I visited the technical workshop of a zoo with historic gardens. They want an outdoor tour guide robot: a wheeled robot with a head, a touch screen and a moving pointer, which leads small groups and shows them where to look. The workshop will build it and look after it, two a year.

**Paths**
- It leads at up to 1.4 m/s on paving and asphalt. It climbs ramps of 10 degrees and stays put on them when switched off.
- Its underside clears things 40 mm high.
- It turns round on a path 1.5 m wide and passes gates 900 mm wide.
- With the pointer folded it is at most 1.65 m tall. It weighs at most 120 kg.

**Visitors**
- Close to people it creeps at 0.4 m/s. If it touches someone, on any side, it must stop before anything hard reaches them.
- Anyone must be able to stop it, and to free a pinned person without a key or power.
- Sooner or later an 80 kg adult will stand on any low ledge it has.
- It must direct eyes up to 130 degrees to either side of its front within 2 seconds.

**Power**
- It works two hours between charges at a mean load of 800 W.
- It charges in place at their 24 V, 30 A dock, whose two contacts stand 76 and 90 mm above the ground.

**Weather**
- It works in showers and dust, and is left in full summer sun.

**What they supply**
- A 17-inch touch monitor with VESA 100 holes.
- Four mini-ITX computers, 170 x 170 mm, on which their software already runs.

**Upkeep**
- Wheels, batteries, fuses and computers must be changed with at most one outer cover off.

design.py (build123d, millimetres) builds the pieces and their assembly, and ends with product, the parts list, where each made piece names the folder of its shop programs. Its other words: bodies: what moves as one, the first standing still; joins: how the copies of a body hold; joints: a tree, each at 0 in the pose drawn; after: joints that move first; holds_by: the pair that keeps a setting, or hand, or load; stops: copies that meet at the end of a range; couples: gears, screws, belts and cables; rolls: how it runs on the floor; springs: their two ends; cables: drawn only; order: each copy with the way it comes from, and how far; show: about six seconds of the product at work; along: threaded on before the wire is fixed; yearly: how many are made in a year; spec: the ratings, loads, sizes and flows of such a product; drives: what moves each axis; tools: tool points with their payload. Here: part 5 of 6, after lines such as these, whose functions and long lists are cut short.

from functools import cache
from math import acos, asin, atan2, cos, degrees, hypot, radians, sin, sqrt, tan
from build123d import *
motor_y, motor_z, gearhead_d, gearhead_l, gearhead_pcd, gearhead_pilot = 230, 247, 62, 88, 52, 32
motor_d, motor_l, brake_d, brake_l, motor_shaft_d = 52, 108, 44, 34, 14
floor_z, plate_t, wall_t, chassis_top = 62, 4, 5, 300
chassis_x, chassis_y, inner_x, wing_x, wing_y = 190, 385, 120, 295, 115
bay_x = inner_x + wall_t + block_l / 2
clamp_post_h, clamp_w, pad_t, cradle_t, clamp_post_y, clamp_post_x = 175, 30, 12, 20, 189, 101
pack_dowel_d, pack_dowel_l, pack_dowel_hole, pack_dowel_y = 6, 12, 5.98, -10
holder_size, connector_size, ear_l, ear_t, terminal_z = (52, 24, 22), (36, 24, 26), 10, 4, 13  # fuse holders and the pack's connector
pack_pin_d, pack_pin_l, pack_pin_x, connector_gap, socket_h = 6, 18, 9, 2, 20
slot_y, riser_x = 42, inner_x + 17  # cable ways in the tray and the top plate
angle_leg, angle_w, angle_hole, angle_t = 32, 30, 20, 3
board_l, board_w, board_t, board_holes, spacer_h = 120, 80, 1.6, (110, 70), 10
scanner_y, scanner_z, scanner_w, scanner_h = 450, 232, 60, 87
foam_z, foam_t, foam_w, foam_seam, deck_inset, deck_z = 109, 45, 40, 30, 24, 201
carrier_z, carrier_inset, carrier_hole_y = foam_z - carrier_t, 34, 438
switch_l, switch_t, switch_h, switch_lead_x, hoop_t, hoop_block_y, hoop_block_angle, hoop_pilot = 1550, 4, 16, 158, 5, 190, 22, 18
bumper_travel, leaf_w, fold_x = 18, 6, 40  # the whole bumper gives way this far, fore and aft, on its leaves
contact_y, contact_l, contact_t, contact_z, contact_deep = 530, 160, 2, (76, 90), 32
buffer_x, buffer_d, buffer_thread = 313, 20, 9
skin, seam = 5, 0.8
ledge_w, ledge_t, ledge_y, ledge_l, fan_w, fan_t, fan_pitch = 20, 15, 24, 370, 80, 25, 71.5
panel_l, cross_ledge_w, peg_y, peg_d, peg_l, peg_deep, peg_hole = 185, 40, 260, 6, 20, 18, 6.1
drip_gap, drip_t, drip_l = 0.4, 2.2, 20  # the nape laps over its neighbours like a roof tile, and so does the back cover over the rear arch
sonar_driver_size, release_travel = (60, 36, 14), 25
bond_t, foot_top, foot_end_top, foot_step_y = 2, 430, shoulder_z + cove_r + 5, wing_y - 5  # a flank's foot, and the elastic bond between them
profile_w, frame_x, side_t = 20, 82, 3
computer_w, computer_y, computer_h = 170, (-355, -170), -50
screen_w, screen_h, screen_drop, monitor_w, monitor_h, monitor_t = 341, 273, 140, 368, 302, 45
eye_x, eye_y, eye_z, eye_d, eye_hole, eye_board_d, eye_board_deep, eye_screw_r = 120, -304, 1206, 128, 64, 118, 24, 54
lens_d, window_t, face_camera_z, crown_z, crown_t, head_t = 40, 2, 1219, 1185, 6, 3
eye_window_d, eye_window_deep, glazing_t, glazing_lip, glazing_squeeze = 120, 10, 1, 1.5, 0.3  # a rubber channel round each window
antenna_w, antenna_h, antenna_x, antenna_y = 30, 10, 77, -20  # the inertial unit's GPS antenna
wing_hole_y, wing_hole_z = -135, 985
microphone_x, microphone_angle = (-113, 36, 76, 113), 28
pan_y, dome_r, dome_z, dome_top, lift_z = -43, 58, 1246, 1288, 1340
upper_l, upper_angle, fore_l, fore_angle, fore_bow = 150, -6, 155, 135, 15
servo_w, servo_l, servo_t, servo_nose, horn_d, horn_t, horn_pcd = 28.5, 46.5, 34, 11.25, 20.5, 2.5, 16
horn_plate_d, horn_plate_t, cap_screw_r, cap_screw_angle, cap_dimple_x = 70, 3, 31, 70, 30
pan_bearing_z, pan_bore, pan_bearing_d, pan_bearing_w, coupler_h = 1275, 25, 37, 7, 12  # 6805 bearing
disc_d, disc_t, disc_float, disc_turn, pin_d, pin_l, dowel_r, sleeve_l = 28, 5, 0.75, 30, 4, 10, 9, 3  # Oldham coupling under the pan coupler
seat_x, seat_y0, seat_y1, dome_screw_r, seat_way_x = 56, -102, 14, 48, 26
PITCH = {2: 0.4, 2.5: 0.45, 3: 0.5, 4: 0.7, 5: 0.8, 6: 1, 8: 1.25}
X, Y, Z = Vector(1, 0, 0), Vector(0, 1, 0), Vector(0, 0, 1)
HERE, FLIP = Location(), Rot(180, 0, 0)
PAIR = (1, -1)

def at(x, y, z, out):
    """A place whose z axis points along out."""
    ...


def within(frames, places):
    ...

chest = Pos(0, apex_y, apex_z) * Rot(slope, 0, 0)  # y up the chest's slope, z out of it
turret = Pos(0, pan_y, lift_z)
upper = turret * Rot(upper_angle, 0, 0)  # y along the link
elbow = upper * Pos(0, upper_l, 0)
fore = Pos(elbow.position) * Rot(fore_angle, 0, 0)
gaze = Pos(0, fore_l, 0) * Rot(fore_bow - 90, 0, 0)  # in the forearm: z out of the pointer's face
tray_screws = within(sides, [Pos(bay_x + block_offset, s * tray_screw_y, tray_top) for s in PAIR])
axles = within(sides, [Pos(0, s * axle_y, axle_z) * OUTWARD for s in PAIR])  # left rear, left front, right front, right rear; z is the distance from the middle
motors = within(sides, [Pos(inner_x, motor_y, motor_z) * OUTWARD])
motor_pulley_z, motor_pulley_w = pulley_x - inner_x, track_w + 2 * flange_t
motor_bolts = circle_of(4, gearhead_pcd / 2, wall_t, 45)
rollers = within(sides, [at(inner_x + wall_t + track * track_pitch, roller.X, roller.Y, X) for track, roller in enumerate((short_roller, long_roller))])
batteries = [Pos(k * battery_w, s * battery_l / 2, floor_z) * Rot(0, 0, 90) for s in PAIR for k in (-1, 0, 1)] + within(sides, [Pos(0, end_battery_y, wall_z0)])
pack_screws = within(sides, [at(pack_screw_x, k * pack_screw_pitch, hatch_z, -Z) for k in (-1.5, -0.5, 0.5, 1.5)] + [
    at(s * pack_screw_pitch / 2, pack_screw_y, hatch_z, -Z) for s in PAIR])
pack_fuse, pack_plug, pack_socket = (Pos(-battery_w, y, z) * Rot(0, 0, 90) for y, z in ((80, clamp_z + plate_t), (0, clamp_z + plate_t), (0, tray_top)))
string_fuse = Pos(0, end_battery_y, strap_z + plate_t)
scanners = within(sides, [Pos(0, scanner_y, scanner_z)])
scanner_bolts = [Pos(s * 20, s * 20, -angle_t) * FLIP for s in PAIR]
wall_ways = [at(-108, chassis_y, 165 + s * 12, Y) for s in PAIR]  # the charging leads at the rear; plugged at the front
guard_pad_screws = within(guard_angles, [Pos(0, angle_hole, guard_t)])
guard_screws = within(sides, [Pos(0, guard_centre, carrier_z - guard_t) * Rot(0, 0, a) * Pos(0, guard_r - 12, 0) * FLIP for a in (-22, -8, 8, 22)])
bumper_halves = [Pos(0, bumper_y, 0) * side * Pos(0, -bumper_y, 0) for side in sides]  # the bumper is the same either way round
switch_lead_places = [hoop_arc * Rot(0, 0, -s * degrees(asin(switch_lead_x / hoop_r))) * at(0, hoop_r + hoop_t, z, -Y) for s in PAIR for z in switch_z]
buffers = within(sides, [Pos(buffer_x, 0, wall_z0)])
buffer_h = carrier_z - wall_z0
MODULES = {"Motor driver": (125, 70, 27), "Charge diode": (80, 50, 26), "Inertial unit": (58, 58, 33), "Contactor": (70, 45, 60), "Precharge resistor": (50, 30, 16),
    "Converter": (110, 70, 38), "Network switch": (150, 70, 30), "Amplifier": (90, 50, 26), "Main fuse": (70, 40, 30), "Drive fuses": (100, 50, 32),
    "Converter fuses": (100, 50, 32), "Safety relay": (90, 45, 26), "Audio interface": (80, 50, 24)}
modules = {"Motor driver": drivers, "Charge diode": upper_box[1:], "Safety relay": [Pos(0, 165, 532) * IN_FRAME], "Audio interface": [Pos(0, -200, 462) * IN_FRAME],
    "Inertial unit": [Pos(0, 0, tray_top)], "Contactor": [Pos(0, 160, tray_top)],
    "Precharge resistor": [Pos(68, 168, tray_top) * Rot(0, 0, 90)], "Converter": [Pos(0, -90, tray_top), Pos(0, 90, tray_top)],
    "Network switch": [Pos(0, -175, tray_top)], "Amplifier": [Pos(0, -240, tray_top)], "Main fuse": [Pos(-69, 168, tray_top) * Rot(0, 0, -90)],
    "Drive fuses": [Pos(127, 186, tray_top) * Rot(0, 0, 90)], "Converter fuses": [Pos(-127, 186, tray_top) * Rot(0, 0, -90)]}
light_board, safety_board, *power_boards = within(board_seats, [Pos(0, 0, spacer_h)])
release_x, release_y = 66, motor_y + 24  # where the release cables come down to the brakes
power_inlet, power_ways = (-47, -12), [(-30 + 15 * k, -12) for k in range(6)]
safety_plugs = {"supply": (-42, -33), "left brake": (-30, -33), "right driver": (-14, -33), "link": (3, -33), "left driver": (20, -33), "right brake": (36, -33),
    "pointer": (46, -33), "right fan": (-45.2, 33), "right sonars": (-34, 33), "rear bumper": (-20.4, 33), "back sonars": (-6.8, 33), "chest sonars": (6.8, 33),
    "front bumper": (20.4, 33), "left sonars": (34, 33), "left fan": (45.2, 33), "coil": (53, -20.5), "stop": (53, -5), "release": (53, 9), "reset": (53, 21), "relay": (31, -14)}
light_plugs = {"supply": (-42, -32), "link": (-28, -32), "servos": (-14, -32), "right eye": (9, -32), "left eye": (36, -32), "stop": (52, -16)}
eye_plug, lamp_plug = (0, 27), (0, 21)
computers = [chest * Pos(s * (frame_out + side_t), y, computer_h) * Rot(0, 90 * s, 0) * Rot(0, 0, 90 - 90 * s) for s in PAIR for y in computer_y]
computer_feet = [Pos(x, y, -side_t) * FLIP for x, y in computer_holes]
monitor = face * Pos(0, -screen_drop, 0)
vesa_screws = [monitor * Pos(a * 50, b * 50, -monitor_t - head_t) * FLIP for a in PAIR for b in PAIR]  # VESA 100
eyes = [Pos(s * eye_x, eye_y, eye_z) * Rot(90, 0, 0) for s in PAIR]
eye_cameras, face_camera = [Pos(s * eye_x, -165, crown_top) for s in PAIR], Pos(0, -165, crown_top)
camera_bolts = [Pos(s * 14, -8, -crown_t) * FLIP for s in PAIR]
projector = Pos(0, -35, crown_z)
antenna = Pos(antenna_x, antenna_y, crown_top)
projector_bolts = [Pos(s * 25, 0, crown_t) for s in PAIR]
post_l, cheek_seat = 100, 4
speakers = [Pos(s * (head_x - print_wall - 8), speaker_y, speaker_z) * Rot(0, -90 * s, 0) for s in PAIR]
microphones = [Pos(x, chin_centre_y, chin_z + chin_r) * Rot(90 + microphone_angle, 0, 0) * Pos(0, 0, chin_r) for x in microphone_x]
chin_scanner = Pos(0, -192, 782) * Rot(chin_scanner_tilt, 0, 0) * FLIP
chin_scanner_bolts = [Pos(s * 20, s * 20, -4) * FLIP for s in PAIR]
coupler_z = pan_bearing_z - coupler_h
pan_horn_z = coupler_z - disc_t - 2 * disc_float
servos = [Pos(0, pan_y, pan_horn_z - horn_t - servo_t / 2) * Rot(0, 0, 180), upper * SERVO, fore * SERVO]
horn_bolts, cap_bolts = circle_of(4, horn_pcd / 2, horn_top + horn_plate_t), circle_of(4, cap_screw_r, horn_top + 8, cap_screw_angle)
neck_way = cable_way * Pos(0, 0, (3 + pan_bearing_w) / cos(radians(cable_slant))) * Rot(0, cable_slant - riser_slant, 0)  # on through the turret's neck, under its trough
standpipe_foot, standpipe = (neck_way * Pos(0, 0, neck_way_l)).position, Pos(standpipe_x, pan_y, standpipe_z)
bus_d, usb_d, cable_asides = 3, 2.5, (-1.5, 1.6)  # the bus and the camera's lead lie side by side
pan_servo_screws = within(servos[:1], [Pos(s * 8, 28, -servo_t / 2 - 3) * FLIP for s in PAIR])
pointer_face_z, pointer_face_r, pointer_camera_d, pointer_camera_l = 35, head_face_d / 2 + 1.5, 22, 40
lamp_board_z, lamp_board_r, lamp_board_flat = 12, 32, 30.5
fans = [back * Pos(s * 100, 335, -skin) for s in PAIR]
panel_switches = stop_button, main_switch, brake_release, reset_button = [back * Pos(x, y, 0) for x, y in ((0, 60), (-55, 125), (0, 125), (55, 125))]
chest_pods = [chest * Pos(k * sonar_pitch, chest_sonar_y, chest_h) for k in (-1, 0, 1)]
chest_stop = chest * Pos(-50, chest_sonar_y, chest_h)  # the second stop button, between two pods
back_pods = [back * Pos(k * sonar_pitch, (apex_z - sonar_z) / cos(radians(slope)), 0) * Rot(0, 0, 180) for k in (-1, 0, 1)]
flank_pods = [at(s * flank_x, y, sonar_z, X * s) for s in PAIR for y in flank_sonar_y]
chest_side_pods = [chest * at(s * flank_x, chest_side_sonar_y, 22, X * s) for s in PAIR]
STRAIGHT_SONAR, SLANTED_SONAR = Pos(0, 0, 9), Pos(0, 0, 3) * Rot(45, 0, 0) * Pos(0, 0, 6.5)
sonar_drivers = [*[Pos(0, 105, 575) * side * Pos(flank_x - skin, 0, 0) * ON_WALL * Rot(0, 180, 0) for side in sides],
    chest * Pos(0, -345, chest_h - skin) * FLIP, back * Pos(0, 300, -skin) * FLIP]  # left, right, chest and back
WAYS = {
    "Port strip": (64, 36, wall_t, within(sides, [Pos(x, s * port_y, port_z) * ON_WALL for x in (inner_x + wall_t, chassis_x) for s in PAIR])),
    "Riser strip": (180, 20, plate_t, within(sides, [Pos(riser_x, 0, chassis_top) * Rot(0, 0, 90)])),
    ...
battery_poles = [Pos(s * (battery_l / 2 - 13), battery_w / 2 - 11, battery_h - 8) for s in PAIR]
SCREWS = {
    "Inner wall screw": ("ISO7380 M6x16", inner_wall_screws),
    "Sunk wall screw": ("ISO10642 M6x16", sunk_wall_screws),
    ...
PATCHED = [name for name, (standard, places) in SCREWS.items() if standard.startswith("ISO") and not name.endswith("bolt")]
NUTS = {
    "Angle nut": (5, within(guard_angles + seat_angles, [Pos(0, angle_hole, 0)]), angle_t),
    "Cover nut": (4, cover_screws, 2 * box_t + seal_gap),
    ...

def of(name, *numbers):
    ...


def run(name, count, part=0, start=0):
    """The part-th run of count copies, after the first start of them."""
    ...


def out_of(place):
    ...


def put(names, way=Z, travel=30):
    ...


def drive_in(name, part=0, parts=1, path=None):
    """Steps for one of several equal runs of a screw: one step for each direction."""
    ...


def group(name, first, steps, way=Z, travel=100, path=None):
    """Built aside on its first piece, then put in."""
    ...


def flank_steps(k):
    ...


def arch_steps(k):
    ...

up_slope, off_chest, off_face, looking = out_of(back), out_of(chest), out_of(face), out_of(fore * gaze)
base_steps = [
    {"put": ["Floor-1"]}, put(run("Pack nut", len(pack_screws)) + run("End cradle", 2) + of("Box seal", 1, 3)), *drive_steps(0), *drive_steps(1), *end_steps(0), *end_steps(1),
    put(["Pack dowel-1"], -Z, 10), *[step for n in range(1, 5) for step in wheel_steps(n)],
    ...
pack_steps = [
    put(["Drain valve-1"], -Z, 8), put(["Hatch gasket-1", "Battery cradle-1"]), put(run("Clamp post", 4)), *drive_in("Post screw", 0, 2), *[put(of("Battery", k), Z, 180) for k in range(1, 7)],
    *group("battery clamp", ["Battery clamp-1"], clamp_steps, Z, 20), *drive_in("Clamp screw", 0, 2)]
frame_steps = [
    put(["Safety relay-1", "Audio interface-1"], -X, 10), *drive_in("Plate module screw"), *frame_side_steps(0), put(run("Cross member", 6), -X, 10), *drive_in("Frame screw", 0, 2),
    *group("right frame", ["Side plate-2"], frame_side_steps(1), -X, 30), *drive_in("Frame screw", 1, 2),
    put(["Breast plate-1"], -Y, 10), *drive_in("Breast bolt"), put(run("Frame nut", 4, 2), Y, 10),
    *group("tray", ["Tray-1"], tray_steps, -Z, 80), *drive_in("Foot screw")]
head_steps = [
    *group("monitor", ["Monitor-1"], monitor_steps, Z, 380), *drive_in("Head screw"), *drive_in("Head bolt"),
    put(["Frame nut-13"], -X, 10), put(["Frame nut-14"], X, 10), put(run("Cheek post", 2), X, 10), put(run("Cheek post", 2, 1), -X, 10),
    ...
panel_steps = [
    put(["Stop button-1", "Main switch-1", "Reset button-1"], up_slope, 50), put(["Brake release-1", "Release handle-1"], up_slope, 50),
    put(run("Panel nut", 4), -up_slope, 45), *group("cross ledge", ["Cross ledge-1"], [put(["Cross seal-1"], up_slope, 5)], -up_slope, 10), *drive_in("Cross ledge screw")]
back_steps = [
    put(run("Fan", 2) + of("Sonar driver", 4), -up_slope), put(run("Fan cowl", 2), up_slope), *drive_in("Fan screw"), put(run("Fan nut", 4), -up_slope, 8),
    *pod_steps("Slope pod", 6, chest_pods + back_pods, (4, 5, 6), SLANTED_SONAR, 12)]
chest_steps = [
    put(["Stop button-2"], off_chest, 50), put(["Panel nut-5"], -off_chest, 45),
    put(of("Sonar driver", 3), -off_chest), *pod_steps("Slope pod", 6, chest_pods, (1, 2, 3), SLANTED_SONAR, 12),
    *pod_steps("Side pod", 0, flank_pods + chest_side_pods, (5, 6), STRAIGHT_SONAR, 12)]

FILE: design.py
shell_steps = [
    *flank_steps(0), *flank_steps(1), *drive_in("Lip screw"), *group("nape", ["Left nape-1"], [put(["Right nape-1"], -X, 10)], up_slope, 180), *drive_in("Nape screw"),
    *group("switch panel", ["Switch panel-1"], panel_steps, path=[off_chest * -(drip_l + 2), up_slope * 70]), *drive_in("Panel screw"), *arch_steps(0), *arch_steps(1),
    *group("back", ["Back cover-1"], back_steps, up_slope, 70), *drive_in("Back screw"),
    *group("chest", ["Chest cover-1"], chest_steps, path=[up_slope * -150, Y * -500]), *drive_in("Chest cover screw")]

order = [*base_steps, *group("upper frame", ["Side plate-1"], frame_steps, Z, 30),
    *[step for k, s in enumerate(PAIR) for step in drive_in("Tray screw", k, 2, [[0, 0, 22], [150 * s, 0, 0]])],
    *drive_in("Tray corner screw"), *head_steps, *shell_steps, *group("battery pack", ["Battery tray-1"], pack_steps, -Z, 245), *drive_in("Pack screw")]


def threads(places, d, start, end, male=False, home=HERE, pitch=None):
    return [{"male": male, "d": d, "pitch": pitch or PITCH[d], "from": list((home.inverse() * place * Pos(0, 0, -start)).position),
        "to": list((home.inverse() * place * Pos(0, 0, -end)).position)} for place in places]


def spacer(d, length, grams, male=True):
    foot = threads([HERE], d, 0, d + 3, True) if male else threads([FLIP], d, 0, 2.5 * d)
    return bought(f"hexagon spacer M{d} x {length}, {'male and female' if male else 'female'}", "aluminium", grams,
        foot + threads([Pos(0, 0, length)], d, 0, 2.5 * d), PLATE)


def bought(name, finish, grams, thread=None, material=None):
    return {"bought": name, "finish": finish, "grams": grams, **({"threads": thread} if thread else {}), **({"material": material} if material else {})}


GREEN, WHITE, LIGHT, SLATE, DARK, BLACK = "#6db51e paint", "#f4f4f2 paint", "#c4c6cc paint", "#5f6875 paint", "#3a3c40 paint", "black plastic"
PLATE, SHEET, PROFILE = "aluminium 6061-T6", "aluminium 5052-H32", "aluminium 6063-T6"
MADE = [
    (PLATE, DARK, ["Floor", "Battery tray", "Top plate", "Inner wall", "Outer wall", "End wall"]),
    (PLATE, SLATE, ["Tray", "Side plate", "Breast plate"]),
    (PLATE, "aluminium", ["Wall block", "Bearing housing", "Hub", "Battery clamp", "Battery strap", "Bumper carrier", "Crown plate", "Horn plate", "Lap strip",
        "Pan coupler", "Bearing keeper", "Wall pillar", "Roller spacer", "Front bearer", "Rear bearer", "Mouth frame"]),
    (SHEET, DARK, ["Side box", "Scanner shelf", "Mud guard", "Front bulkhead", "Rear bulkhead"]),
    (SHEET, "#9a9c98 paint", ["Box cover"]),
    (SHEET, "#e08a30 paint", ["Angle"]),
    (SHEET, "aluminium", ["Flank foot", "Left head bracket", "Right head bracket"]),
    (PROFILE, "aluminium", ["Front post", "Rear post", "Strut", "Mast", "Cross member"]),
    ("stainless steel 303", "stainless steel", ["Axle", "Spacer ring"]),
    ("brass C260", "nickel", ["Contact strip"]),
    ("acetal (POM)", "white plastic", ["Bumper spring", "Coupling disc"]),
    ("foam", "#55545a foam", ["Bumper foam", "Battery cradle", "End cradle", "Battery pad", "Screen gasket", "Box seal", "Box gasket", "Ledge seal", "Cross seal",
        "Bulkhead seal", "Hatch gasket"]),
    ("acrylic", "clear", ["Bay lid", "Eye window", "Pulley window", "Projector window"]),
    ("acrylic", BLACK, ["Face panel", "Pointer face"]),  # the pointer's face is smoked and lets its lamp through
    ("ABS", GREEN, ["Deck", "Left flank", "Right flank", "Chest cover", "Switch panel", "Back cover", "Back ledge", "Hood"]),
    ("ABS", "white plastic", ["Bumper hoop", "Hoop block", "Bumper guide", "Cross ledge"]),
    ("ABS", WHITE, ["Side band", "Front arch", "Rear arch", "Hood back"]),
    ("ABS", "#8c8c8a paint", ["Chin guard"]),
    ("PA12", GREEN, ["Left nape", "Right nape", "Side pod", "Slope pod", "Fan cowl", "Left shoulder lip", "Right shoulder lip"]),
    ("PA12", WHITE, ["Left cheek", "Right cheek", "Neck collar", "Vent cowl"]),
    ("PA12", "#4a4a46 paint", ["Visor", "Rear visor"]),
    ("PA12", LIGHT, ["Eye barrel", "Dome", "Left turret", "Right turret", "Left upper link", "Right upper link", "Left forearm", "Right forearm", "Helmet"]),
    ("PA12", "white plastic", ["Corner block", "Cleat", "Contact block", "Pointer seat", "Filter frame"]),
    ("FR4", "#1f9a48 plastic", ["Power board", "Safety board", "Light board", "Eye board", "Lamp board"])]
GEARMOTOR = ("brushless motor 24 V 400 W, 20 A, 47 mNm/A, with planetary gearhead 30:1, 40 N m, 64 N m peak, 1500 N radial, 500-line encoder, "
    "spring-applied brake 12 V 0.8 N m with hand release, and thermistor")
RELEASE = "keyless hold-to-release T-handle 22 mm, spring return, with two Bowden cables, 25 mm stroke, and two normally closed contacts 24 V 3 A"
BUFFER = "rubber buffer 20 x 40, M6 female in steel plates at both ends"
ROLLER = "flanged belt tension roller 80 x 24 on two sealed ball bearings, with an M8 stub"
WHEEL, SCANNER = "wheel 3.00-4, 260 x 85, foam-filled tyre on a polypropylene rim", "laser scanner 30 m, 270 deg, 12 V 8 W"
COMPUTER, SERVO_NAME = "mini-ITX computer 12 V 60 W with its cooler and fan", "waterproof bus servo IP68, 12 V 10 W, 200:1, 160 deg/s at 1.3 N m, 4 N m stall, absolute encoder"
PANEL_THREAD = threads([HERE], 22, 0, 20, True, pitch=1)
BOUGHT = {
    **{f"{name} bearing {ring}": {"bought": f"BEARING {size}"} for name, size in (("Axle", 6004), ("Pan", 6805), ("Idler", 625)) for ring in ("inner", "outer")},
    "Axle seal": bought("radial shaft seal 25 x 35 x 7", "black rubber", 5, material="rubber NBR"),
    "Key": bought("parallel key DIN 6885 A 6 x 6 x 28", "steel", 7, material="steel C45"),
    "Axle pulley": bought("timing pulley HTD 8M, 32 teeth, 45 wide, one flange, bore 20 with keyway", "aluminium", 540, material=PLATE),
    "Motor pulley": bought("timing pulley HTD 8M-20, 24 teeth, one flange, bore 14 with keyway", "aluminium", 155, material=PLATE),
    "Motor belt": bought("high-torque toothed belt HTD 480-8M-20, 1150 N working pull", "black rubber", 55, material="rubber CR"),
    "Axle belt": bought("high-torque toothed belt HTD 1360-8M-20, 1150 N working pull", "black rubber", 155, material="rubber CR"),
    "Roller stub": bought(ROLLER, "steel", 45, threads([FLIP], 8, 0, 14)),
    "Roller": bought(ROLLER, "aluminium", 260),
    "Roller washer": {"bought": "ISO7089 M8", "finish": "stainless steel"},
    "Fan nut": {"bought": "ISO4032 M4", "finish": "stainless steel"},
    "Coupler dowel": {"bought": f"ISO2338 {pin_d}x{pin_l}", "finish": "stainless steel"},
    "Cover peg": {"bought": f"ISO2338 {peg_d}x{peg_l}", "finish": "stainless steel"},
    "Pack dowel": {"bought": f"ISO2338 {pack_dowel_d}x{pack_dowel_l}", "finish": "stainless steel"},
    "Drain valve": bought("push-in one-way duckbill drain valve for a 10 mm hole in 4 mm plate", "black rubber", 0.5, material="rubber EPDM"),
    "Drive sleeve": bought("stainless spacer sleeve 2.2 x 4 x 3", "stainless steel", 0.2, material="stainless steel 304"),
    "Pillar washer": bought("stainless washer DIN 440 6.6 x 22 x 2", "stainless steel", 5, material="stainless steel 304"),
    "Bearing shim": bought("shim ring DIN 988 30 x 42 x 0.2", "steel", 1, material="spring steel"),
    "Wheel sleeve": bought("flanged compression limiter for M6, 12 x 6, flange 18 x 2", "stainless steel", 7, material="stainless steel 304"),
    "Buffer": bought(BUFFER, "black rubber", 18, threads([FLIP], 6, 0, buffer_thread)),
    "Buffer plate": bought(BUFFER, "zinc steel", 7, threads([Pos(0, 0, buffer_h)], 6, 0, buffer_thread)),
    "Cable bush": bought("nylon cable bush 6 x 7 x 6", BLACK, 0.1, material="PA6"),
    "Cable seal": bought("split silicone gland insert for two cables in a 7 mm bore", "grey rubber", 0.2, material="silicone"),
    "Eye gasket": bought(f"endless U-section glazing gasket for a pane {eye_window_d} x {window_t}", "#c4c6cc rubber", 4, material="rubber EPDM"),
    "Flank bond": bought(f"elastic polyurethane adhesive on primer, laid {bond_t} thick", "black rubber", 40, material="rubber"),
    "Blanking plug": bought("blanking plug for a 16 mm hole", "black rubber", 2, material="rubber EPDM"),
    "Wall grommet": bought("split push-in grommet for a 16 mm hole in 5 mm plate", "black rubber", 2, material="rubber EPDM"),
    "Bulkhead grommet": bought("split push-in grommet for a 10 mm hole in 2 mm sheet", "black rubber", 0.6, material="rubber EPDM"),
    "Filter mat": bought("washable filter foam 30 ppi, 10 thick, cut to size", "#2c2c2e foam", 5, material="foam"),
    "Vent mat": bought("washable filter foam 30 ppi, 6 thick, cut to size", "#2c2c2e foam", 1, material="foam"),
    **{name: bought(f"edge strip for {t} mm plate, cut to length", "black rubber", round(length / 25, 1), material="rubber EPDM")
        for name, (length, width, t, places) in WAYS.items()},
    "Axle washer": bought("stainless washer 8.4 x 25 x 3", "stainless steel", 10, material="stainless steel 304"),
    "Pulley washer": bought("stainless washer 5.3 x 20 x 1.5", "stainless steel", 3, material="stainless steel 304"),
    "Rim": bought(WHEEL, "#c01818 plastic", 220, material="PP"),
    "Tyre": bought(WHEEL, "#9a9a9c rubber", 1500, material="rubber"),
    "Gearhead": bought(GEARMOTOR, "steel", 1150, threads(motor_bolts, 5, wall_t, 17)),
    "Gearhead shaft": bought(GEARMOTOR, "steel", 100, threads([Pos(0, 0, motor_pulley_z + motor_pulley_w - 0.5)], 5, 0, 13)),
    "Drive motor": bought(GEARMOTOR, "black paint", 1500),
    "Battery": bought("LiFePO4 battery 12 V 20 Ah, 181 x 77 x 167, with protection circuit and thermistor", "#b8c0b4 plastic", 2400),
    "Clamp post": spacer(5, clamp_post_h, 27, False),
    "Pack fuse": bought("bolt-down fuse 100 A, 32 V, in a covered holder", BLACK, 60),
    "String fuse": bought("bolt-down fuse 40 A, 32 V, in a covered holder", BLACK, 55),
    "Pack plug": bought("blind-mate drawer connector, two poles 125 A, touch-proof half with sleeves recessed in insulating shrouds", "#c01818 plastic", 60),
    "Pack socket": bought("blind-mate drawer connector, two poles 125 A, touch-proof half with pins sunk in insulating wells that float by 2", "#c01818 plastic", 90),
    "Cheek post": spacer(5, post_l, 16),
    "Board spacer": spacer(3, spacer_h, 1),
    **{name: bought(f"self-clinching nut M{d}, knurled", "zinc steel", {4: 0.7, 5: 0.8}[d], threads([HERE], d, -2, 1.4), "steel C45")
        for name, (d, places, behind) in NUTS.items()},
    "Frame nut": bought("serrated flange nut DIN 6923 M5", "stainless steel", 2, threads([HERE], 5, 0, -5), "stainless steel 304"),
    "Panel nut": bought("panel nut M22 x 1", BLACK, 3, threads([HERE], 22, 0, -6, pitch=1), "PA6"),
    "Motor driver": bought("brushless servo controller 24 V, 30 A continuous, 60 A peak, with two-channel safe torque off, "
        "a ready output and a 12 V logic supply", "#30343a paint", 260),
    "Charge diode": bought("ideal diode 40 V 40 A, 2 milliohm, potted", "#30343a paint", 90),
    "Inertial unit": bought("inertial unit with GPS, 5 V 1 W, with an SMA connector for an external antenna", "#e07020 paint", 70),
    "GPS antenna": bought("active GPS patch antenna 30 x 30, 3.3 V, self-adhesive, with 1.5 m of RG174 and an SMA plug", BLACK, 40),
    "Contactor": bought("DC contactor 100 A with mirror contact, coil 12 V 6 W", BLACK, 330),
    "Precharge resistor": bought("aluminium-clad resistor 100 ohm 25 W", "aluminium", 25),
    "Converter": bought("DC-DC converter 24 V to 12 V, 25 A, short-circuit proof", "aluminium", 500),
    "Network switch": bought("8-port PoE network switch with wireless link, 12 V 20 W, of which 12 W for its ports", "#2a4a80 paint", 350),
    "Amplifier": bought("audio amplifier 12 V, 2 x 10 W", "#30343a paint", 120),
    "Audio interface": bought("USB audio interface, 5 V 1 W, four inputs with bias for electret capsules, stereo line output", "#30343a paint", 90),
    "Safety relay": bought("safety relay 12 V 2 W, category 3: two input channels with cross-fault monitoring, edge-monitored start with feedback loop, "
        "three force-guided outputs 6 A, drops in 15 ms", "yellow plastic", 180),
    "Main fuse": bought("bolt-down fuses 100 A and 40 A, 32 V, on one bar in a covered holder", BLACK, 110),
    "Drive fuses": bought("covered fuse box 100 A with minus bar and two bolt-down fuses 40 A, 32 V", BLACK, 160),
    "Converter fuses": bought("covered fuse box 100 A with minus bar and two blade fuses 20 A, 32 V", BLACK, 150),
    "Scanner": bought(SCANNER, BLACK, 360, threads(scanner_bolts, 3, angle_t, 10)),
    "Scanner ring": bought(SCANNER, "#e87818 plastic", 10),
    "Chin scanner": bought("laser scanner 4 m, 240 deg, 5 V 2.5 W", BLACK, 160, threads(chin_scanner_bolts, 3, 4, 12)),
    "Bumper switch": bought(f"sealed contact strip {switch_h} x {switch_t}, made {switch_l} long, two normally closed circuits, 24 V 1 A, opens at 25 N", "black rubber", 110),
    "Computer": bought(COMPUTER, "#1d5c34 plastic", 650, threads(computer_feet, 3, side_t, side_t + 8)),
    "Cooler": bought(COMPUTER, "#d8d8d8 plastic", 380),
    "Monitor": bought("open-frame touch monitor, 17 inch, 12 V 25 W", "#101412 plastic", 3800, threads(vesa_screws, 4, head_t, 13, home=monitor)),
    "Eye camera": bought("PoE network camera with C-mount lens, 4 W", BLACK, 260, threads(camera_bolts, 3, crown_t, crown_t + 6)),
    "Face camera": bought("USB 3 face camera with C-mount lens, 5 V 3 W", BLACK, 220, threads(camera_bolts, 3, crown_t, crown_t + 6)),
    "Projector": bought("LED projector 12 V 40 W with fan", BLACK, 450, threads(projector_bolts, 4, crown_t, 14)),
    "Speaker": bought("loudspeaker 3.3 inch, 8 ohm 10 W", BLACK, 220),
    "Microphone": bought("electret microphone 6 mm", "aluminium", 1),
    "Sonar": bought("sealed ultrasonic transducer 40 kHz, 10 x 7", "#5a9a1a paint", 2),
    "Sonar driver": bought("potted six-channel ultrasonic ranging unit, 3 m, 12 V 0.5 W, RS-485", BLACK, 40),
    "Pointer camera": bought("USB bullet camera 22 mm, 5 V 1 W", BLACK, 25),
    "Servo": bought(SERVO_NAME, BLACK, 90, threads(pan_servo_screws, 2.5, 3, 9, home=servos[0])),
    "Servo horn": bought(SERVO_NAME, "aluminium", 6, threads(horn_bolts, 2, horn_plate_t, horn_plate_t + 5.6)),
    "Fan": bought("fan 80 x 25, 12 V 4 W, 80 m3/h", BLACK, 80),
    "Reset button": bought("push button 22 mm, spring return, normally open, 24 V 3 A", "stainless steel", 45, PANEL_THREAD),
    "Brake release": bought(RELEASE, BLACK, 150, PANEL_THREAD),
    "Release handle": bought(RELEASE, "yellow plastic", 55),
    "Stop button": bought("latching stop button 22 mm, two positively opening normally closed contacts, 24 V 3 A", "red plastic", 50, PANEL_THREAD),
    "Main switch": bought("battery isolator switch 22 mm, 24 V 100 A", BLACK, 90, PANEL_THREAD)}

WHEELS = ["left rear wheel", "left front wheel", "right front wheel", "right rear wheel"]
MOTORS = ["left motor", "right motor"]
ROLLERS = [f"{side} {belt} roller" for side in ("left", "right") for belt in ("short", "long")]
bodies = {
    "frame": [],
    **{name: [*[f"{piece}-{k + 1}" for piece in ("Axle", "Axle pulley", "Key", "Hub", "Axle washer", "Axle screw", "Rim", "Tyre")], *run("Wheel screw", 4, k),
              *run("Wheel sleeve", 4, k), *[copy for piece in ("Axle bearing inner", "Spacer ring") for copy in of(piece, k + 1, k + 5)]] for k, name in enumerate(WHEELS)},
    **{name: [f"{piece}-{k + 1}" for piece in ("Gearhead shaft", "Motor pulley", "Pulley washer", "Pulley screw")] for k, name in enumerate(MOTORS)},
    **{name: of("Roller", k + 1) for k, name in enumerate(ROLLERS)},
    "turret": ["Left turret-1", "Right turret-1", "Pan coupler-1", "Cable bush-1", "Cable seal-1", "Pan bearing inner-1", "Servo horn-1", "Servo horn-2", "Horn plate-1",
        "Idler bearing outer-1", "Coupling disc-1", *run("Coupler dowel", 2), *run("Drive sleeve", 2),
               *run("Turret screw", 2), *run("Coupler screw", 2), *run("Drive pin", 2), *run("Horn screw", 4), *run("Cap screw", 4)],
    "upper link": ["Left upper link-1", "Right upper link-1", "Servo-2", "Idler bearing inner-1", "Servo horn-3", "Horn plate-2", "Idler bearing outer-2",
        *run("Upper link screw", 2), *run("Horn screw", 4, 1), *run("Cap screw", 4, 1)],
    "forearm": ["Left forearm-1", "Right forearm-1", "Servo-3", "Idler bearing inner-2", "Helmet-1", "Pointer face-1", "Pointer camera-1", "Lamp board-1",
        *run("Forearm screw", 2), *run("Ear screw", 2)],
    "bumper": ["Bumper carrier-1", "Deck-1", "Contact block-1", *run("Buffer screw", 2, 1), *[copy for piece, count in (
        ("Bumper hoop", 2), ("Hoop block", 10), ("Bumper guide", 4), ("Hoop screw", 10), ("Bumper switch", 4), ("Bumper foam", 4), ("Carrier nut", 8), ("Carrier screw", 8),
        ("Buffer plate", 2), ("Contact block screw", 4), ("Contact strip", 2), ("Contact screw", 4)) for copy in run(piece, count)]],
    "release handle": ["Release handle-1"]}

pod_hosts = ["Left flank"] * 2 + ["Right flank"] * 2 + ["Chest cover"] * 5 + ["Back cover"] * 3
pods, bulkheads = run("Side pod", 6) + run("Slope pod", 6), ["Rear bulkhead-1", "Front bulkhead-1"]
glued = [
    ("Battery cradle-1", "Battery tray-1"), ("Hatch gasket-1", "Battery tray-1"), *[(cradle, "Floor-1") for cradle in run("End cradle", 2)],
    ("Cable bush-1", "Pan coupler-1"), ("Screen gasket-1", "Face panel-1"), ("Hood back-1", "Hood-1"), ("Left nape-1", "Right nape-1"),
    ("Pointer camera-1", "Pointer face-1"), ("Cross seal-1", "Cross ledge-1"), *[(copy, "Hood back-1") for copy in (*run("Vent cowl", 2), "Projector window-1")],
    *zip(run("Box seal", 4), ["Floor-1", "Top plate-1"] * 2), *zip(run("Box gasket", 2), run("Box cover", 2)), *zip(run("Bulkhead seal", 2), bulkheads),
    *[(copy, "Deck-1") for copy in run("Bumper hoop", 2) + run("Bumper guide", 4)], *zip(run("Hoop block", 10), of("Bumper hoop", 1, 1, 2, 1, 1, 2, 2, 1, 2, 2)),
    *[(strip, hoop) for strip in run("Bumper switch", 4) for hoop in run("Bumper hoop", 2)],
    *zip(run("Bumper foam", 4), of("Bumper switch", 1, 3, 2, 4)), *[(upper_foam, foam) for upper_foam in of("Bumper foam", 3, 4) for foam in run("Bumper foam", 2)],
    *zip(run("Battery pad", 8), ["Battery clamp-1"] * 6 + run("Battery strap", 2)), *zip(run("Flank foot", 2), run("Flank bond", 2)),
    *zip(run("Idler bearing outer", 2), ["Right turret-1", "Right upper link-1"]), ("GPS antenna-1", "Crown plate-1"),
    *[(copy, "Face panel-1") for copy in run("Microphone", 4)], *[(pod, f"{host}-1") for pod, host in zip(pods, pod_hosts)], *zip(run("Sonar", 12), pods),
    *zip(run("Sonar driver", 4), [f"{host}-1" for host in dict.fromkeys(pod_hosts)]),
    *[(copy, f"{side} flank-1") for k, side in enumerate(("Left", "Right"))
        for copy in (f"Side band-{k + 1}", f"Flank bond-{k + 1}", f"Back ledge-{k + 1}", f"Left shoulder lip-{k + 1}", f"Right shoulder lip-{2 - k}")],
    *[(f"{piece}-{k}", f"Back ledge-{k}") for piece in ("Ledge seal", "Cover peg") for k in (1, 2)],
    *[(copy, f"Side band-{k + 1}") for k in (0, 1) for copy in run("Corner block", 2, k)]]
pressed = [*zip(run("Axle seal", 4), run("Bearing housing", 4, 1)), ("Pan bearing outer-1", "Dome-1"), *[(dowel, "Pan coupler-1") for dowel in run("Coupler dowel", 2)],
           *zip(run("Angle nut", 6), run("Angle", 6)), *[(nut, "Bumper carrier-1") for nut in run("Carrier nut", 8)],
           *[(nut, f"Side box-{k + 1}") for k in (0, 1) for nut in run("Cover nut", 8, k)],
           *[(nut, f"{side} head bracket-1") for k, side in enumerate(("Left", "Right")) for nut in run("Post nut", 2, k) + run("Crown nut", 1, k)],
           *zip(run("Idler bearing inner", 2), of("Servo", 2, 3)), *[(nut, "Top plate-1") for nut in run("Top nut", 8)],
           *[(nut, "Floor-1") for nut in run("Pack nut", len(pack_screws))], *[(nut, "Front bulkhead-1") for nut in run("Filter nut", 2)],
           *[(plug, f"Outer wall-{k + 1}") for k in (0, 1) for plug in run("Blanking plug", 2, k)], *[(plug, "End wall-2") for plug in of("Blanking plug", 5, 6)],
           *[(grommet, "End wall-1") for grommet in run("Wall grommet", 2)],
           *[(grommet, f"{end} bulkhead-1") for k, end in enumerate(("Rear", "Front")) for grommet in run("Bulkhead grommet", 3, k)],
           *zip(run("Eye gasket", 2), run("Eye barrel", 2)),
           *zip(run("Vent mat", 2), run("Vent cowl", 2)), ("Cable seal-1", "Right turret-1"), ("Pack dowel-1", "Floor-1"), ("Drain valve-1", "Battery tray-1")]


# Cables. A terminal is a place whose z axis points the way its cable leaves.

_ = None  # a coordinate that stays as it was
RED, YELLOW, BLUE, GREY, SHEATH = (f"{colour} rubber" for colour in ("red", "yellow", "blue", "grey", "black"))

def bends(d, corners, body="frame", r=None):
    """The points and directions of a cable that rounds each corner."""
    r, ways = r or 3.6 * d, [(b - a).normalized() for a, b in zip(corners, corners[1:])]
    points = [(corners[0], ways[0])]
    for corner, u, v in zip(corners[1:], ways, ways[1:]):
        half_turn = radians(u.get_angle(v)) / 2
        reach = r * tan(half_turn)
        if half_turn > 0.02:
            points += [(corner - u * reach, u), (corner + (v - u).normalized() * (r / cos(half_turn) - r), (u + v).normalized()), (corner + v * reach, v)]
    return [[body, [round(c, 2) for c in point], [round(c, 4) for c in way]] for point, way in [*points, (corners[-1], ways[-1])]]


def corners_from(start, way):
    corners = [start.position, start.position + out_of(start) * way[0]]
    for corner in way[1:]:
        corners.append(Vector(*[old if new is _ else new for old, new in zip(corners[-1], corner)]))
    return corners


def lead(d, finish, start, end, *way, r=None):
    """way: how far it leaves the first terminal, then its corners; a number at the end is how far it leaves the second."""
    stub = None if isinstance(way[-1], tuple) else way[-1]
    corners = corners_from(start, way[:-1] if stub else way)
    stub = stub or (corners[-1] - end.position).dot(out_of(end))
    return {"d": d, "finish": finish, "through": bends(d, [*corners, end.position + out_of(end) * stub, end.position], r=r)}


def pole(battery, sign, aside=0):
    return Pos(aside, 0, 0) * batteries[battery] * battery_poles[PAIR.index(sign)]


def holder_end(place, size, s):
    return place * at(s * size[0] / 2, 0, terminal_z, X * s)


def socket(name, along, k=0):
    width, height = MODULES[name][1:]
    return modules[name][k] * Pos(along, width / 2 - 6, height - 10)


def jack(n):
    return socket("Network switch", jack_pitch * (n - 4))


def plug(name):
    board, plugs = {"safety": (safety_board, safety_plugs), "light": (light_board, light_plugs)}[name.split(": ")[0]]
    return board * Pos(*plugs[name.split(": ")[1]], board_t)


def fused(k, n):
    return power_boards[k] * Pos(*power_ways[n], board_t)


def port(computer, n):
    return computers[computer] * at(computer_w / 2, port_pitch * n - 60, 18 + board_t, X)


def tail(switch, x=0, y=0):
    return switch * Pos(x, y, -45) * FLIP


def brake(k, aside):
    return motors[k] * at(-24, release_y - motor_y + aside, -inner_x - release_x, -X)


def from_bumper(cable):
    """Its points beyond the carrier's opening ride on the bumper."""
    return {**cable, "through": [["bumper" if abs(point[1]) > carrier_hole_y else body, point, way] for body, point, way in cable["through"]]}


def in_link(place, body, d, *corners):
    return bends(d, [(place * Pos(*corner)).position for corner in corners], body, 3.2 * d)


neck_y, bay_z, jack_pitch, port_pitch = -90, 288, 14, 22  # where cables run
battery_leads = [
    *[lead(3.5, BLUE, pole(3 + k, 1), pole(k, -1), 16, 16) for k in range(3)],
    *[lead(6, finish, pole(first + k + 1, sign, -3), pole(first + k, sign, 3), 32, 32) for finish, sign, first in ((RED, 1, 0), (SHEATH, -1, 3)) for k in (0, 1)],
    lead(7, RED, pole(0, 1, -3), holder_end(pack_fuse, holder_size, 1), 33, 28), lead(7, SHEATH, pole(3, -1, -3), holder_end(pack_plug, connector_size, -1), 33, 116),
    lead(7, RED, holder_end(pack_fuse, holder_size, -1), holder_end(pack_plug, connector_size, 1), 10, 10),
    lead(7, RED, pack_socket * Pos(pack_pin_x, 0, socket_h), socket("Main fuse", 20), 46, (-66, 60, _)),
    lead(4, BLUE, pole(7, 1), pole(6, -1), 63, (-36, -290, _), (_, 290, _), 63), lead(5, RED, pole(6, 1), holder_end(string_fuse, holder_size, 1), 33, 28),
    lead(5, RED, holder_end(string_fuse, holder_size, -1), socket("Main fuse", 10), 22, (_, 280, bay_z), (_, slot_y, _), (_, _, 352)),
    lead(5, SHEATH, pole(7, -1), socket("Drive fuses", 2), 62, (52, -290, _), (_, slot_y, _), (_, _, 412)),
    lead(7, RED, socket("Main fuse", -20), tail(main_switch, 5), 200, 55),
    lead(7, RED, tail(main_switch, -5), socket("Converter fuses", 36), 55, (-45, 160, 500), (-45, 150, 405), 79),
    lead(7, SHEATH, pack_socket * Pos(-pack_pin_x, 0, socket_h), socket("Converter fuses", 18), 68, (-72, 162, 420), 60),
    lead(7, RED, socket("Converter fuses", 27), socket("Contactor", -21), 72, 44), lead(7, RED, socket("Contactor", 21), socket("Drive fuses", -28), 44, 72),
    lead(7, SHEATH, socket("Converter fuses", 8), socket("Drive fuses", -8), 112, 112),
    lead(4, SHEATH, socket("Converter fuses", -36), tray_screws[3] * Pos(0, 0, 3.3), 36, (-161, 200, _)),
    lead(2.5, RED, socket("Precharge resistor", 10), socket("Contactor", -12), 72, (40, 186, _), (0, _, _)),
    lead(2.5, RED, socket("Precharge resistor", -10), socket("Contactor", 12), 62, 18)]
charge_leads = [
    *[from_bumper(lead(5, finish, at(s * 48, contact_y - contact_t, z, -Y), end, 26, (s * 9, 426, z - 2), (_, _, way_in.position.Z), (-108, 410, _), (_, 361 + s * 4, _),
        (_, _, bay_z - 2 + s * 3), (-111, 140 - s * 4, _), *way)) for s, z, way_in, finish, end, way in (
            (1, contact_z[0], wall_ways[0], RED, socket("Charge diode", -20), ((-108, 54, 252), (-240, _, _))),
            (-1, contact_z[1], wall_ways[1], SHEATH, socket("Converter fuses", -28), ((-100, 66, 272), (-riser_x - 3, _, _), (_, _, 350), (-150, 100, _), (_, 214, _))))],
    lead(5, RED, socket("Charge diode", 20), socket("Main fuse", 0), 34, (_, -44, 262), (-riser_x, _, _), (_, _, 350), (-52, -30, _), (_, 130, 380))]
supply_leads = [
    lead(8, RED, socket("Drive fuses", 14), socket("Motor driver", 45), 56, (riser_x, 76, _), (_, _, 262), (262, _, _)),
    lead(8, RED, socket("Drive fuses", 28), socket("Motor driver", -45, 1), 128, (114, 140, _), (-riser_x, 80, 420), (_, _, 262), (-262, _, _)),
    lead(6, RED, socket("Converter fuses", -6), socket("Converter", -20, 1), 50, (-130, 140, _), (-60, 132, 388)),
    lead(6, RED, socket("Converter fuses", -16), socket("Converter", -30), 78, (-126, 110, _), (-60, 60, _)),
    lead(7, RED, socket("Converter", 36), power_boards[0] * Pos(*power_inlet, board_t), 31, (168, _, _)),
    lead(7, RED, socket("Converter", -40, 1), power_boards[1] * Pos(*power_inlet, board_t), 31, (-168, 100, _)),
    lead(5, YELLOW, fused(0, 0), port(0, 4), 30, (_, -150, 400), (_, -40, 425), 45), lead(5, YELLOW, fused(0, 1), port(1, 4), 42, (_, -110, 405), (_, 120, 520), 45),
    lead(5, YELLOW, fused(1, 0), port(2, 4), 30, (_, -70, 395), 40), lead(5, YELLOW, fused(1, 1), port(3, 4), 42, (_, -110, 400), (_, 70, 490), 45),
    lead(4, RED, fused(0, 3), plug("light: supply"), 50, (_, -160, 345), (riser_x, -44, _), (_, _, 272), (220, _, _)),
    lead(4, RED, fused(0, 4), socket("Amplifier", 32), 18, (_, -118, 348), (78, _, _), (_, -200, _)),
    lead(4, RED, fused(1, 3), plug("safety: supply"), 50, (_, -180, 345), (-178, 0, _), (_, 275, _), (-70, _, 360), (-42, 240, _)),
    lead(4, RED, fused(1, 4), socket("Network switch", 60), 18, (_, -200, 345), (_, -114, _), (-60, _, _), (20, _, _)),
    lead(4, RED, fused(0, 5), scanners[1] * at(-10, -scanner_w / 2, 26, -Y), 52, (182, -330, 345), (_, -404, _), (10, _, 322), 16),
    lead(4, RED, fused(1, 5), scanners[0] * at(-10, -scanner_w / 2, 26, -Y), 66, (_, -200, 322), (_, 280, _), (-182, 345, 345), (_, 404, _), (-10, _, 322), 16)]
drive_leads = [cable for k, s in enumerate(PAIR) for cable in (
    lead(7, SHEATH, motors[k] * at(-motor_d / 2 - 3, -10, 16 - gearhead_l - motor_l, -Y), socket("Motor driver", -20 * s, k), 60, (-25 * s, 7 * s - 73, 272),
        (250 * s, _, _)),
    lead(5, GREY, motors[k] * at(-18, 0, 7 - gearhead_l - motor_l - brake_l, -X), socket("Motor driver", -45 * s, k), 20, (-94 * s, 170 * s, _),
        (_, 55 * s - 80, _), (_, 4 * s - 80, 264), (274 * s, _, _)),
    lead(5, BLUE, plug(f"safety: {('left', 'right')[k]} driver"), socket("Motor driver", 30 * s, k), 150, (s * 60, 150, _), (s * riser_x, 58, 440), (_, _, 269),
        (s * 278, _, _)))]
brake_leads = [
    lead(3, RED, brake(0, -2.5), plug("safety: left brake"), 66, 21), lead(3, RED, brake(1, -2.5), plug("safety: right brake"), 80, (80, -215, 372), (_, 190, _)),
    lead(5, SHEATH, tail(brake_release, -4), brake(0, 2), 70, (-66, 256, 520), 200, r=50), lead(5, SHEATH, tail(brake_release, 4), brake(1, 2), 70, (52, -40, 500), 150, r=50)]
network_leads = [
    *[lead(5, YELLOW, port(k, 0), jack(n), 25, (_, _, z), (x, _, _)) for k, (n, x, z) in enumerate(((7, 66, 378), (6, 56, 412), (0, -66, 400), (1, -50, 424)))],
    *[lead(5, YELLOW, scanners[k] * at(10, -scanner_w / 2, 26, -Y), jack(4 - k), 50, (_, s * 335, bay_z), (_, s * slot_y, _), (_, _, 388)) for k, s in enumerate(PAIR)],
    lead(3, GREY, port(0, 3), socket("Inertial unit", 0), 25, (_, _, 352)), lead(3, GREY, port(3, 1), plug("safety: link"), 25, (_, _, 478)),
    lead(3, GREY, port(0, 2), plug("light: link"), 25, (riser_x, -56, 400), (_, _, 272), (228, _, _)),
    lead(3, GREY, port(0, 1), socket("Audio interface", -26), 25, (_, _, 398), (42, _, _), (_, -174, 440)),
    lead(3, GREY, socket("Audio interface", 26), socket("Amplifier", 24), 54, 60)]
sonars = within(flank_pods + chest_side_pods, [STRAIGHT_SONAR]) + within(chest_pods + back_pods, [SLANTED_SONAR])


def sonar_lead(k, driver, x, *way):
    terminal = sonar_drivers[driver] * at(x, sonar_driver_size[1] / 2, 9, Y)
    inside = (flank_pods + chest_side_pods + chest_pods + back_pods)[k] * Pos(0, 0, -16)
    return lead(2, SHEATH, sonars[k] * FLIP, terminal, *([25] if k < 6 else [6.5, tuple(inside.position)]), *way, 14)


def sonar_bus(driver, name, *way):
    """It hangs in a loop, so that the panel comes away far enough to be unplugged."""
    return lead(3, GREY, sonar_drivers[driver] * Pos(0, 0, sonar_driver_size[2]), plug(f"safety: {name} sonars"), 16, *way, 70)


safety_leads = [
    lead(4, GREY, tail(stop_button), plug("safety: stop"), 30, (40, 150, 600), (44, 215, 470), 100),
    lead(3, GREY, tail(chest_stop), tail(stop_button, -7), 20, (_, -200, 480), (-80, _, _), (_, _, 560), (-70, -120, 600), (_, 10, 640), 50),  # with a loop for the cover
    lead(4, GREY, tail(brake_release, 0, 6), plug("safety: release"), 20, (30, 265, 540), 130),
    lead(6, GREY, plug("safety: relay"), socket("Safety relay", 0), 90, (24, 165, 480)),
    lead(4, GREY, tail(reset_button), plug("safety: reset"), 20, (53, 270, 540), 130), lead(4, GREY, socket("Contactor", 3), plug("safety: coil"), 18, 56),
    lead(3, GREY, plug("safety: pointer"), plug("light: stop"), 160, (70, 150, _), (riser_x + 4, 48, 450), (_, _, 264), (240, _, _)),
    *[from_bumper(lead(3, GREY, end * switch_lead_places[0], end * switch_lead_places[1], 22, 22)) for end in bumper_halves],
    from_bumper(lead(3, GREY, bumper_halves[0] * switch_lead_places[3], plug("safety: rear bumper"), 20, (-156, 430, 150), (-158, 400, _), (_, _, 270), (-182, _, 295), (_, _, 320),
        (_, 360, _), (-130, 320, 345))),
    from_bumper(lead(3, GREY, bumper_halves[1] * switch_lead_places[3], plug("safety: front bumper"), 20, (156, -460, 150), (158, -400, _), (_, _, 270),
        (182, _, 295), (_, _, 320), (_, 300, _), (90, _, 345))),
    *[lead(1.6, finish, fan * Pos(x, 0, -fan_t) * FLIP, plug(f"safety: {name} fan") * Pos(x, 0, 0), 15, (_, _, 380 + s * 2 * x))
        for fan, name, s in zip(fans, ("left", "right"), (-1, 1)) for finish, x in ((RED, -1.25), (SHEATH, 1.25))],
    *[sonar_lead(k, k // 2, x) for k, x in enumerate((10, -10, -10, 10))],
    *[sonar_lead(4 + k, 2, s * 24, tuple((chest * Pos(s * 176, -378, 76)).position)) for k, s in enumerate(PAIR)],
    *[sonar_lead(first + k, driver, 12 * (k - 1)) for driver, first in ((2, 6), (3, 9)) for k in range(3)],
    *[sonar_bus(k, name, (_, _, 400), (_, 160, _), (_, _, 480), (_, 290, _)) for k, name in enumerate(("left", "right"))],
    sonar_bus(2, "chest", (_, -190, 470), (-40, _, _), (_, _, 540), (-74, -130, _), (_, 200, _), (5, 290, 500)), sonar_bus(3, "back", (_, 350, 360), (-9, 310, _), (_, _, 420))]
head_leads = [
    lead(6, SHEATH, fused(0, 2), monitor * Pos(8, 0, -monitor_t) * FLIP, 24, (_, -108, 392), (7, _, _), (_, neck_y, 560), (_, _, 880), 60),
    lead(6, SHEATH, port(1, 2), monitor * Pos(-8, 0, -monitor_t) * FLIP, 25, (_, _, 466), (-8, _, _), (_, neck_y, 590), (_, _, 880), 60),
    lead(5, SHEATH, fused(1, 2), projector * Pos(-18, -30, -40) * FLIP, 22, (_, -104, 388), (-18, _, _), (_, neck_y, 560), (_, _, 1090), 22),
    lead(6, SHEATH, port(1, 3), projector * Pos(18, -30, -40) * FLIP, 25, (_, _, 482), (18, _, _), (_, neck_y, 610), (_, _, 1090), 22),
    lead(4, SHEATH, port(3, 2), face_camera * at(0, 25, 28, Y), 25, (_, _, 486), (0, _, _), (_, neck_y, 640), (_, _, 920), (_, -116, 1050)),
    lead(2.8, SHEATH, socket("Inertial unit", 12), antenna * at(antenna_w / 2, 0, antenna_h / 2, X), 70, (26, neck_y, 600), (_, _, 1100), (62, antenna_y, 1125),
        (antenna_x + antenna_w / 2 + 20, _, _)),
    lead(4, SHEATH, port(3, 3), chin_scanner * Pos(0, -12, 0) * FLIP, 25, (_, _, 478), (-26, _, _), (_, neck_y, 640), (_, _, 850), 50),
    *[cable for k, s in enumerate(PAIR) for cable in (
        lead(5, YELLOW, jack(5 - 3 * k), eye_cameras[k] * at(0, 25, 15, Y), 140, (s * 34, neck_y, 600), (_, _, 880), (_, wing_hole_y + 15, wing_hole_z), (s * eye_x, _, _)),
        lead(4, GREY, plug(f"light: {('left', 'right')[k]} eye"), eyes[k] * Pos(*eye_plug, -eye_board_deep) * FLIP, 18 + 8 * k,
            (_, 40 - 8 * k + 12, 272 - 8 * k), (riser_x + 5 * s, _, _), (_, _, 398 + 5 * k), (90, 35, _), (s * 42, 15, 420), (_, neck_y, 560), (_, _, 880),
             (_, wing_hole_y, wing_hole_z - 15), (s * 140, _, _), (s * eye_x, neck_y, 1100), 190),
        *[lead(2, finish, socket("Amplifier", s * 16 + x), speakers[k] * Pos(0, 3 * x, 36), 130, (s * 49 + x, neck_y, 620), (_, _, 825 + x),
            (s * 140, -150, _)) for finish, x in ((RED, -1.5), (SHEATH, 1.5))])],
    *[lead(2, GREY, socket("Audio interface", 12 - 8 * k), microphone * Pos(0, 0, -skin) * FLIP, 14, (_, _, 510), (54 + 3 * k if k else -56, neck_y - 8, 640), (_, _, 812),
        (microphone_x[k], -240, _), 12) for k, microphone in enumerate(microphones)]]


def up_the_pointer(d, start, way, aside):
    """Through the seat, a loose turn round the pan coupler, and up through the turret's neck to its standpipe."""
    z, r = coupler_z + 5.5, 25 + aside
    loop = [(x, pan_y + y, z) for x, y in ((seat_way_x + aside, 10), (10, r), (-12, r), (-r, 11), (-r, -12), (-11, -r), (r + 1, -r), (r + 1, aside), (10, aside))]
    neck = [(x, aside, high - lift_z) for x, y, high in ((10, 0, z), (1.7, 0, z), neck_way.position, standpipe_foot, standpipe.position + Z)]
    return [*bends(d, corners_from(start, [*way, *loop]), r=3.2 * d), *in_link(turret, "turret", d, *neck)[1:]]


def along_the_link(d, x, *corners):
    return in_link(upper, "upper link", d, *corners, (x, 40, 9), (x, 52, -5), (x, upper_l - 48, -3))


flank_z, head_back = servo_w / 2, fore_l - 40
servo_sockets = [at(flank_z, pan_y - y, pan_horn_z - 29, X) for y in (22, 12)]
pointer_leads = [
    lead(4, GREY, plug("light: servos"), servo_sockets[0], 16, (_, 38, 256), (riser_x, _, _), (_, _, 390), (90, 22, _), (12, -6, 445), (_, neck_y - 2, 660),
        (_, _, 1207), (42, -95, pan_horn_z - 29)),
    {"d": bus_d, "finish": GREY, "through": [*up_the_pointer(bus_d, servo_sockets[1], [seat_way_x - 1.4 - flank_z, (_, pan_y + 10, _)], cable_asides[0]),
                                             *in_link(upper, "upper link", bus_d, (-22, -17, -19), (-16, -25, -4),
                                                 (-2, -25, 8), (-2, -14, 25), (-2, 6, 25), (-2, 6, flank_z))]},
    {"d": bus_d, "finish": GREY, "through": [*along_the_link(bus_d, -2, (-2, 17, flank_z), (-2, 17, 24.5), (-2, 34, 24.5)),
        *in_link(fore, "forearm", bus_d, (-2, 0, flank_z + 2), (-2, 0, flank_z))]},
    {"d": bus_d, "finish": GREY, "through": in_link(fore, "forearm", bus_d, (-2, 13, -flank_z), (-2, 13, -24), (-2, 27, -24), (-2, 50, -15),
        (-2, head_back, -15), *[(gaze * Pos(*lamp_plug, z)).position for z in (-8, lamp_board_z)])},
    {"d": usb_d, "finish": SHEATH, "through": [
        *up_the_pointer(usb_d, port(1, 1), [25, (_, _, 430), (-14, _, _), (_, neck_y - 2, 660), (_, _, 1205), (seat_way_x + 1.4, pan_y + 10, 1215)], cable_asides[1]),
        *along_the_link(usb_d, 2, (-24, -20, -22), (-18, -31, -4), (2, -30, 9), (2, -15, 30), (2, 26, 28)),
        *in_link(fore, "forearm", usb_d, (2, -20, 8), (2, -20, -22), (2, 32, -22), (2, 50, -15), (2, head_back, -15),
            *[(gaze * Pos(0, 0, pointer_face_z + 2 - pointer_camera_l - z)).position for z in (14, 0)])]}]


product = {
    "name": "Outdoor tour guide robot",
    "yearly": 2,
    "pieces": {
        **{name: {"folder": name.lower().replace(" ", "_"), "material": material, "finish": finish} for material, finish, names in MADE for name in names},
        **BOUGHT,
        **{name: {"bought": standard + " with locking patch DIN 267-28" * (name in PATCHED), "finish": "stainless steel"} for name, (standard, places) in SCREWS.items()}},
    "bodies": bodies,
    "joins": [[*pair, "glue"] for pair in glued] + [[*pair, "press"] for pair in pressed],
    "joints": [
        *[{"name": name, "type": "hinge", "on": "frame", "moves": name, "at": list((axle * Pos(0, 0, bay_x)).position), "axis": [1, 0, 0]}
            for name, axle in zip(WHEELS, axles)],
        *[{"name": name, "type": "hinge", "on": "frame", "moves": name, "at": list(motor.position), "axis": [1, 0, 0]} for name, motor in zip(MOTORS, motors)],
        *[{"name": name, "type": "hinge", "on": "frame", "moves": name, "at": list(roller.position), "axis": [1, 0, 0]} for name, roller in zip(ROLLERS, rollers)],
        {"name": "pan", "type": "hinge", "on": "frame", "moves": "turret", "at": [0, pan_y, pan_bearing_z], "axis": [0, 0, 1], "range": [-150, 150],
            "after": {"lift": 70}},  # folded, it lies between the brows
        {"name": "lift", "type": "hinge", "on": "turret", "moves": "upper link", "at": list(turret.position), "axis": [1, 0, 0], "range": [0, 100]},
        {"name": "elbow", "type": "hinge", "on": "upper link", "moves": "forearm", "at": list(elbow.position), "axis": [-1, 0, 0], "range": [0, 120]},
        {"name": "bumper", "type": "slide", "on": "frame", "moves": "bumper", "at": [0, 0, deck_z], "axis": [0, 1, 0], "range": [-bumper_travel, bumper_travel]},
        {"name": "brake release", "type": "slide", "on": "frame", "moves": "release handle", "at": list(brake_release.position), "axis": list(up_slope),
            "range": [0, release_travel], "holds_by": "hand"}],
    "stops": [
        *[{"joint": "bumper", "at": s * bumper_travel, "between": ["Bumper hoop-1", bearer]} for s, bearer in ((1, "Front bearer-2"), (-1, "Rear bearer-1"))],
        *[{"joint": "brake release", "at": end, "between": ["Release handle-1", "Brake release-1"]} for end in (0, release_travel)]],
    "springs": [
        *[{"copy": f"Bumper spring-{k + 1}", "from": ["frame", list(guard_pad_screws[2 * k].position)], "to": ["bumper", list(guard_screws[4 * k].position)]} for k in (0, 1)],
        *[{"copy": f"Buffer-{k + 1}", "from": ["frame", list(foot.position)], "to": ["bumper", list(foot.position + Z * buffer_h)]} for k, foot in enumerate(buffers)]],
    "couples": [couple for k in (0, 1) for couple in (
        {"follows": MOTORS[k], "drive": WHEELS[2 * k], "between": [f"Motor pulley-{k + 1}", f"Axle pulley-{2 * k + 1}"], "belt": f"Motor belt-{k + 1}"},
        {"follows": WHEELS[2 * k + 1], "drive": WHEELS[2 * k], "between": of("Axle pulley", 2 * k + 2, 2 * k + 1), "belt": f"Axle belt-{k + 1}"},
        *[{"follows": ROLLERS[n], "drive": WHEELS[2 * k], "between": [f"Roller-{n + 1}", f"Axle pulley-{2 * k + 1}"], "belt": f"{belt} belt-{k + 1}",
            "crossed": True} for n, belt in enumerate(("Motor", "Axle"), 2 * k)])],
    "rolls": {"along": [0, -1, 0], "wheels": [[name, f"Tyre-{k + 1}"] for k, name in enumerate(WHEELS)]},
    "drives": [
        # 4900 rpm through 30:1 and 32:24 gives 122 rpm at the wheels, 1.66 m/s, and 1.71 N m a side for each ampere: 34 at the motor's 20 A, 46 at the 27 A that the drivers are set to.
        # The belts pull 835 N at 34 and 1130 N at 46, of the 1150 they may; the drivers allow their 27 A for two seconds at a time.
        *[{"joint": WHEELS[2 * k], "by": [f"Gearhead-{k + 1}", f"Gearhead shaft-{k + 1}"], "rated": 34, "peak": 46, "speed": 730, "brake": True} for k in (0, 1)],
        *[{"joint": joint, "by": [f"Servo-{k + 1}", f"Servo horn-{k + 1}"], "rated": 1.3, "peak": 4, "speed": 160} for k, joint in enumerate(("pan", "lift", "elbow"))]],
    "tools": [{"on": "Pointer camera-1", "at": list((fore * gaze * Pos(0, 0, pointer_face_z)).position),
        "payload_kg": 0}],  # it points, and carries only its own camera and lamp
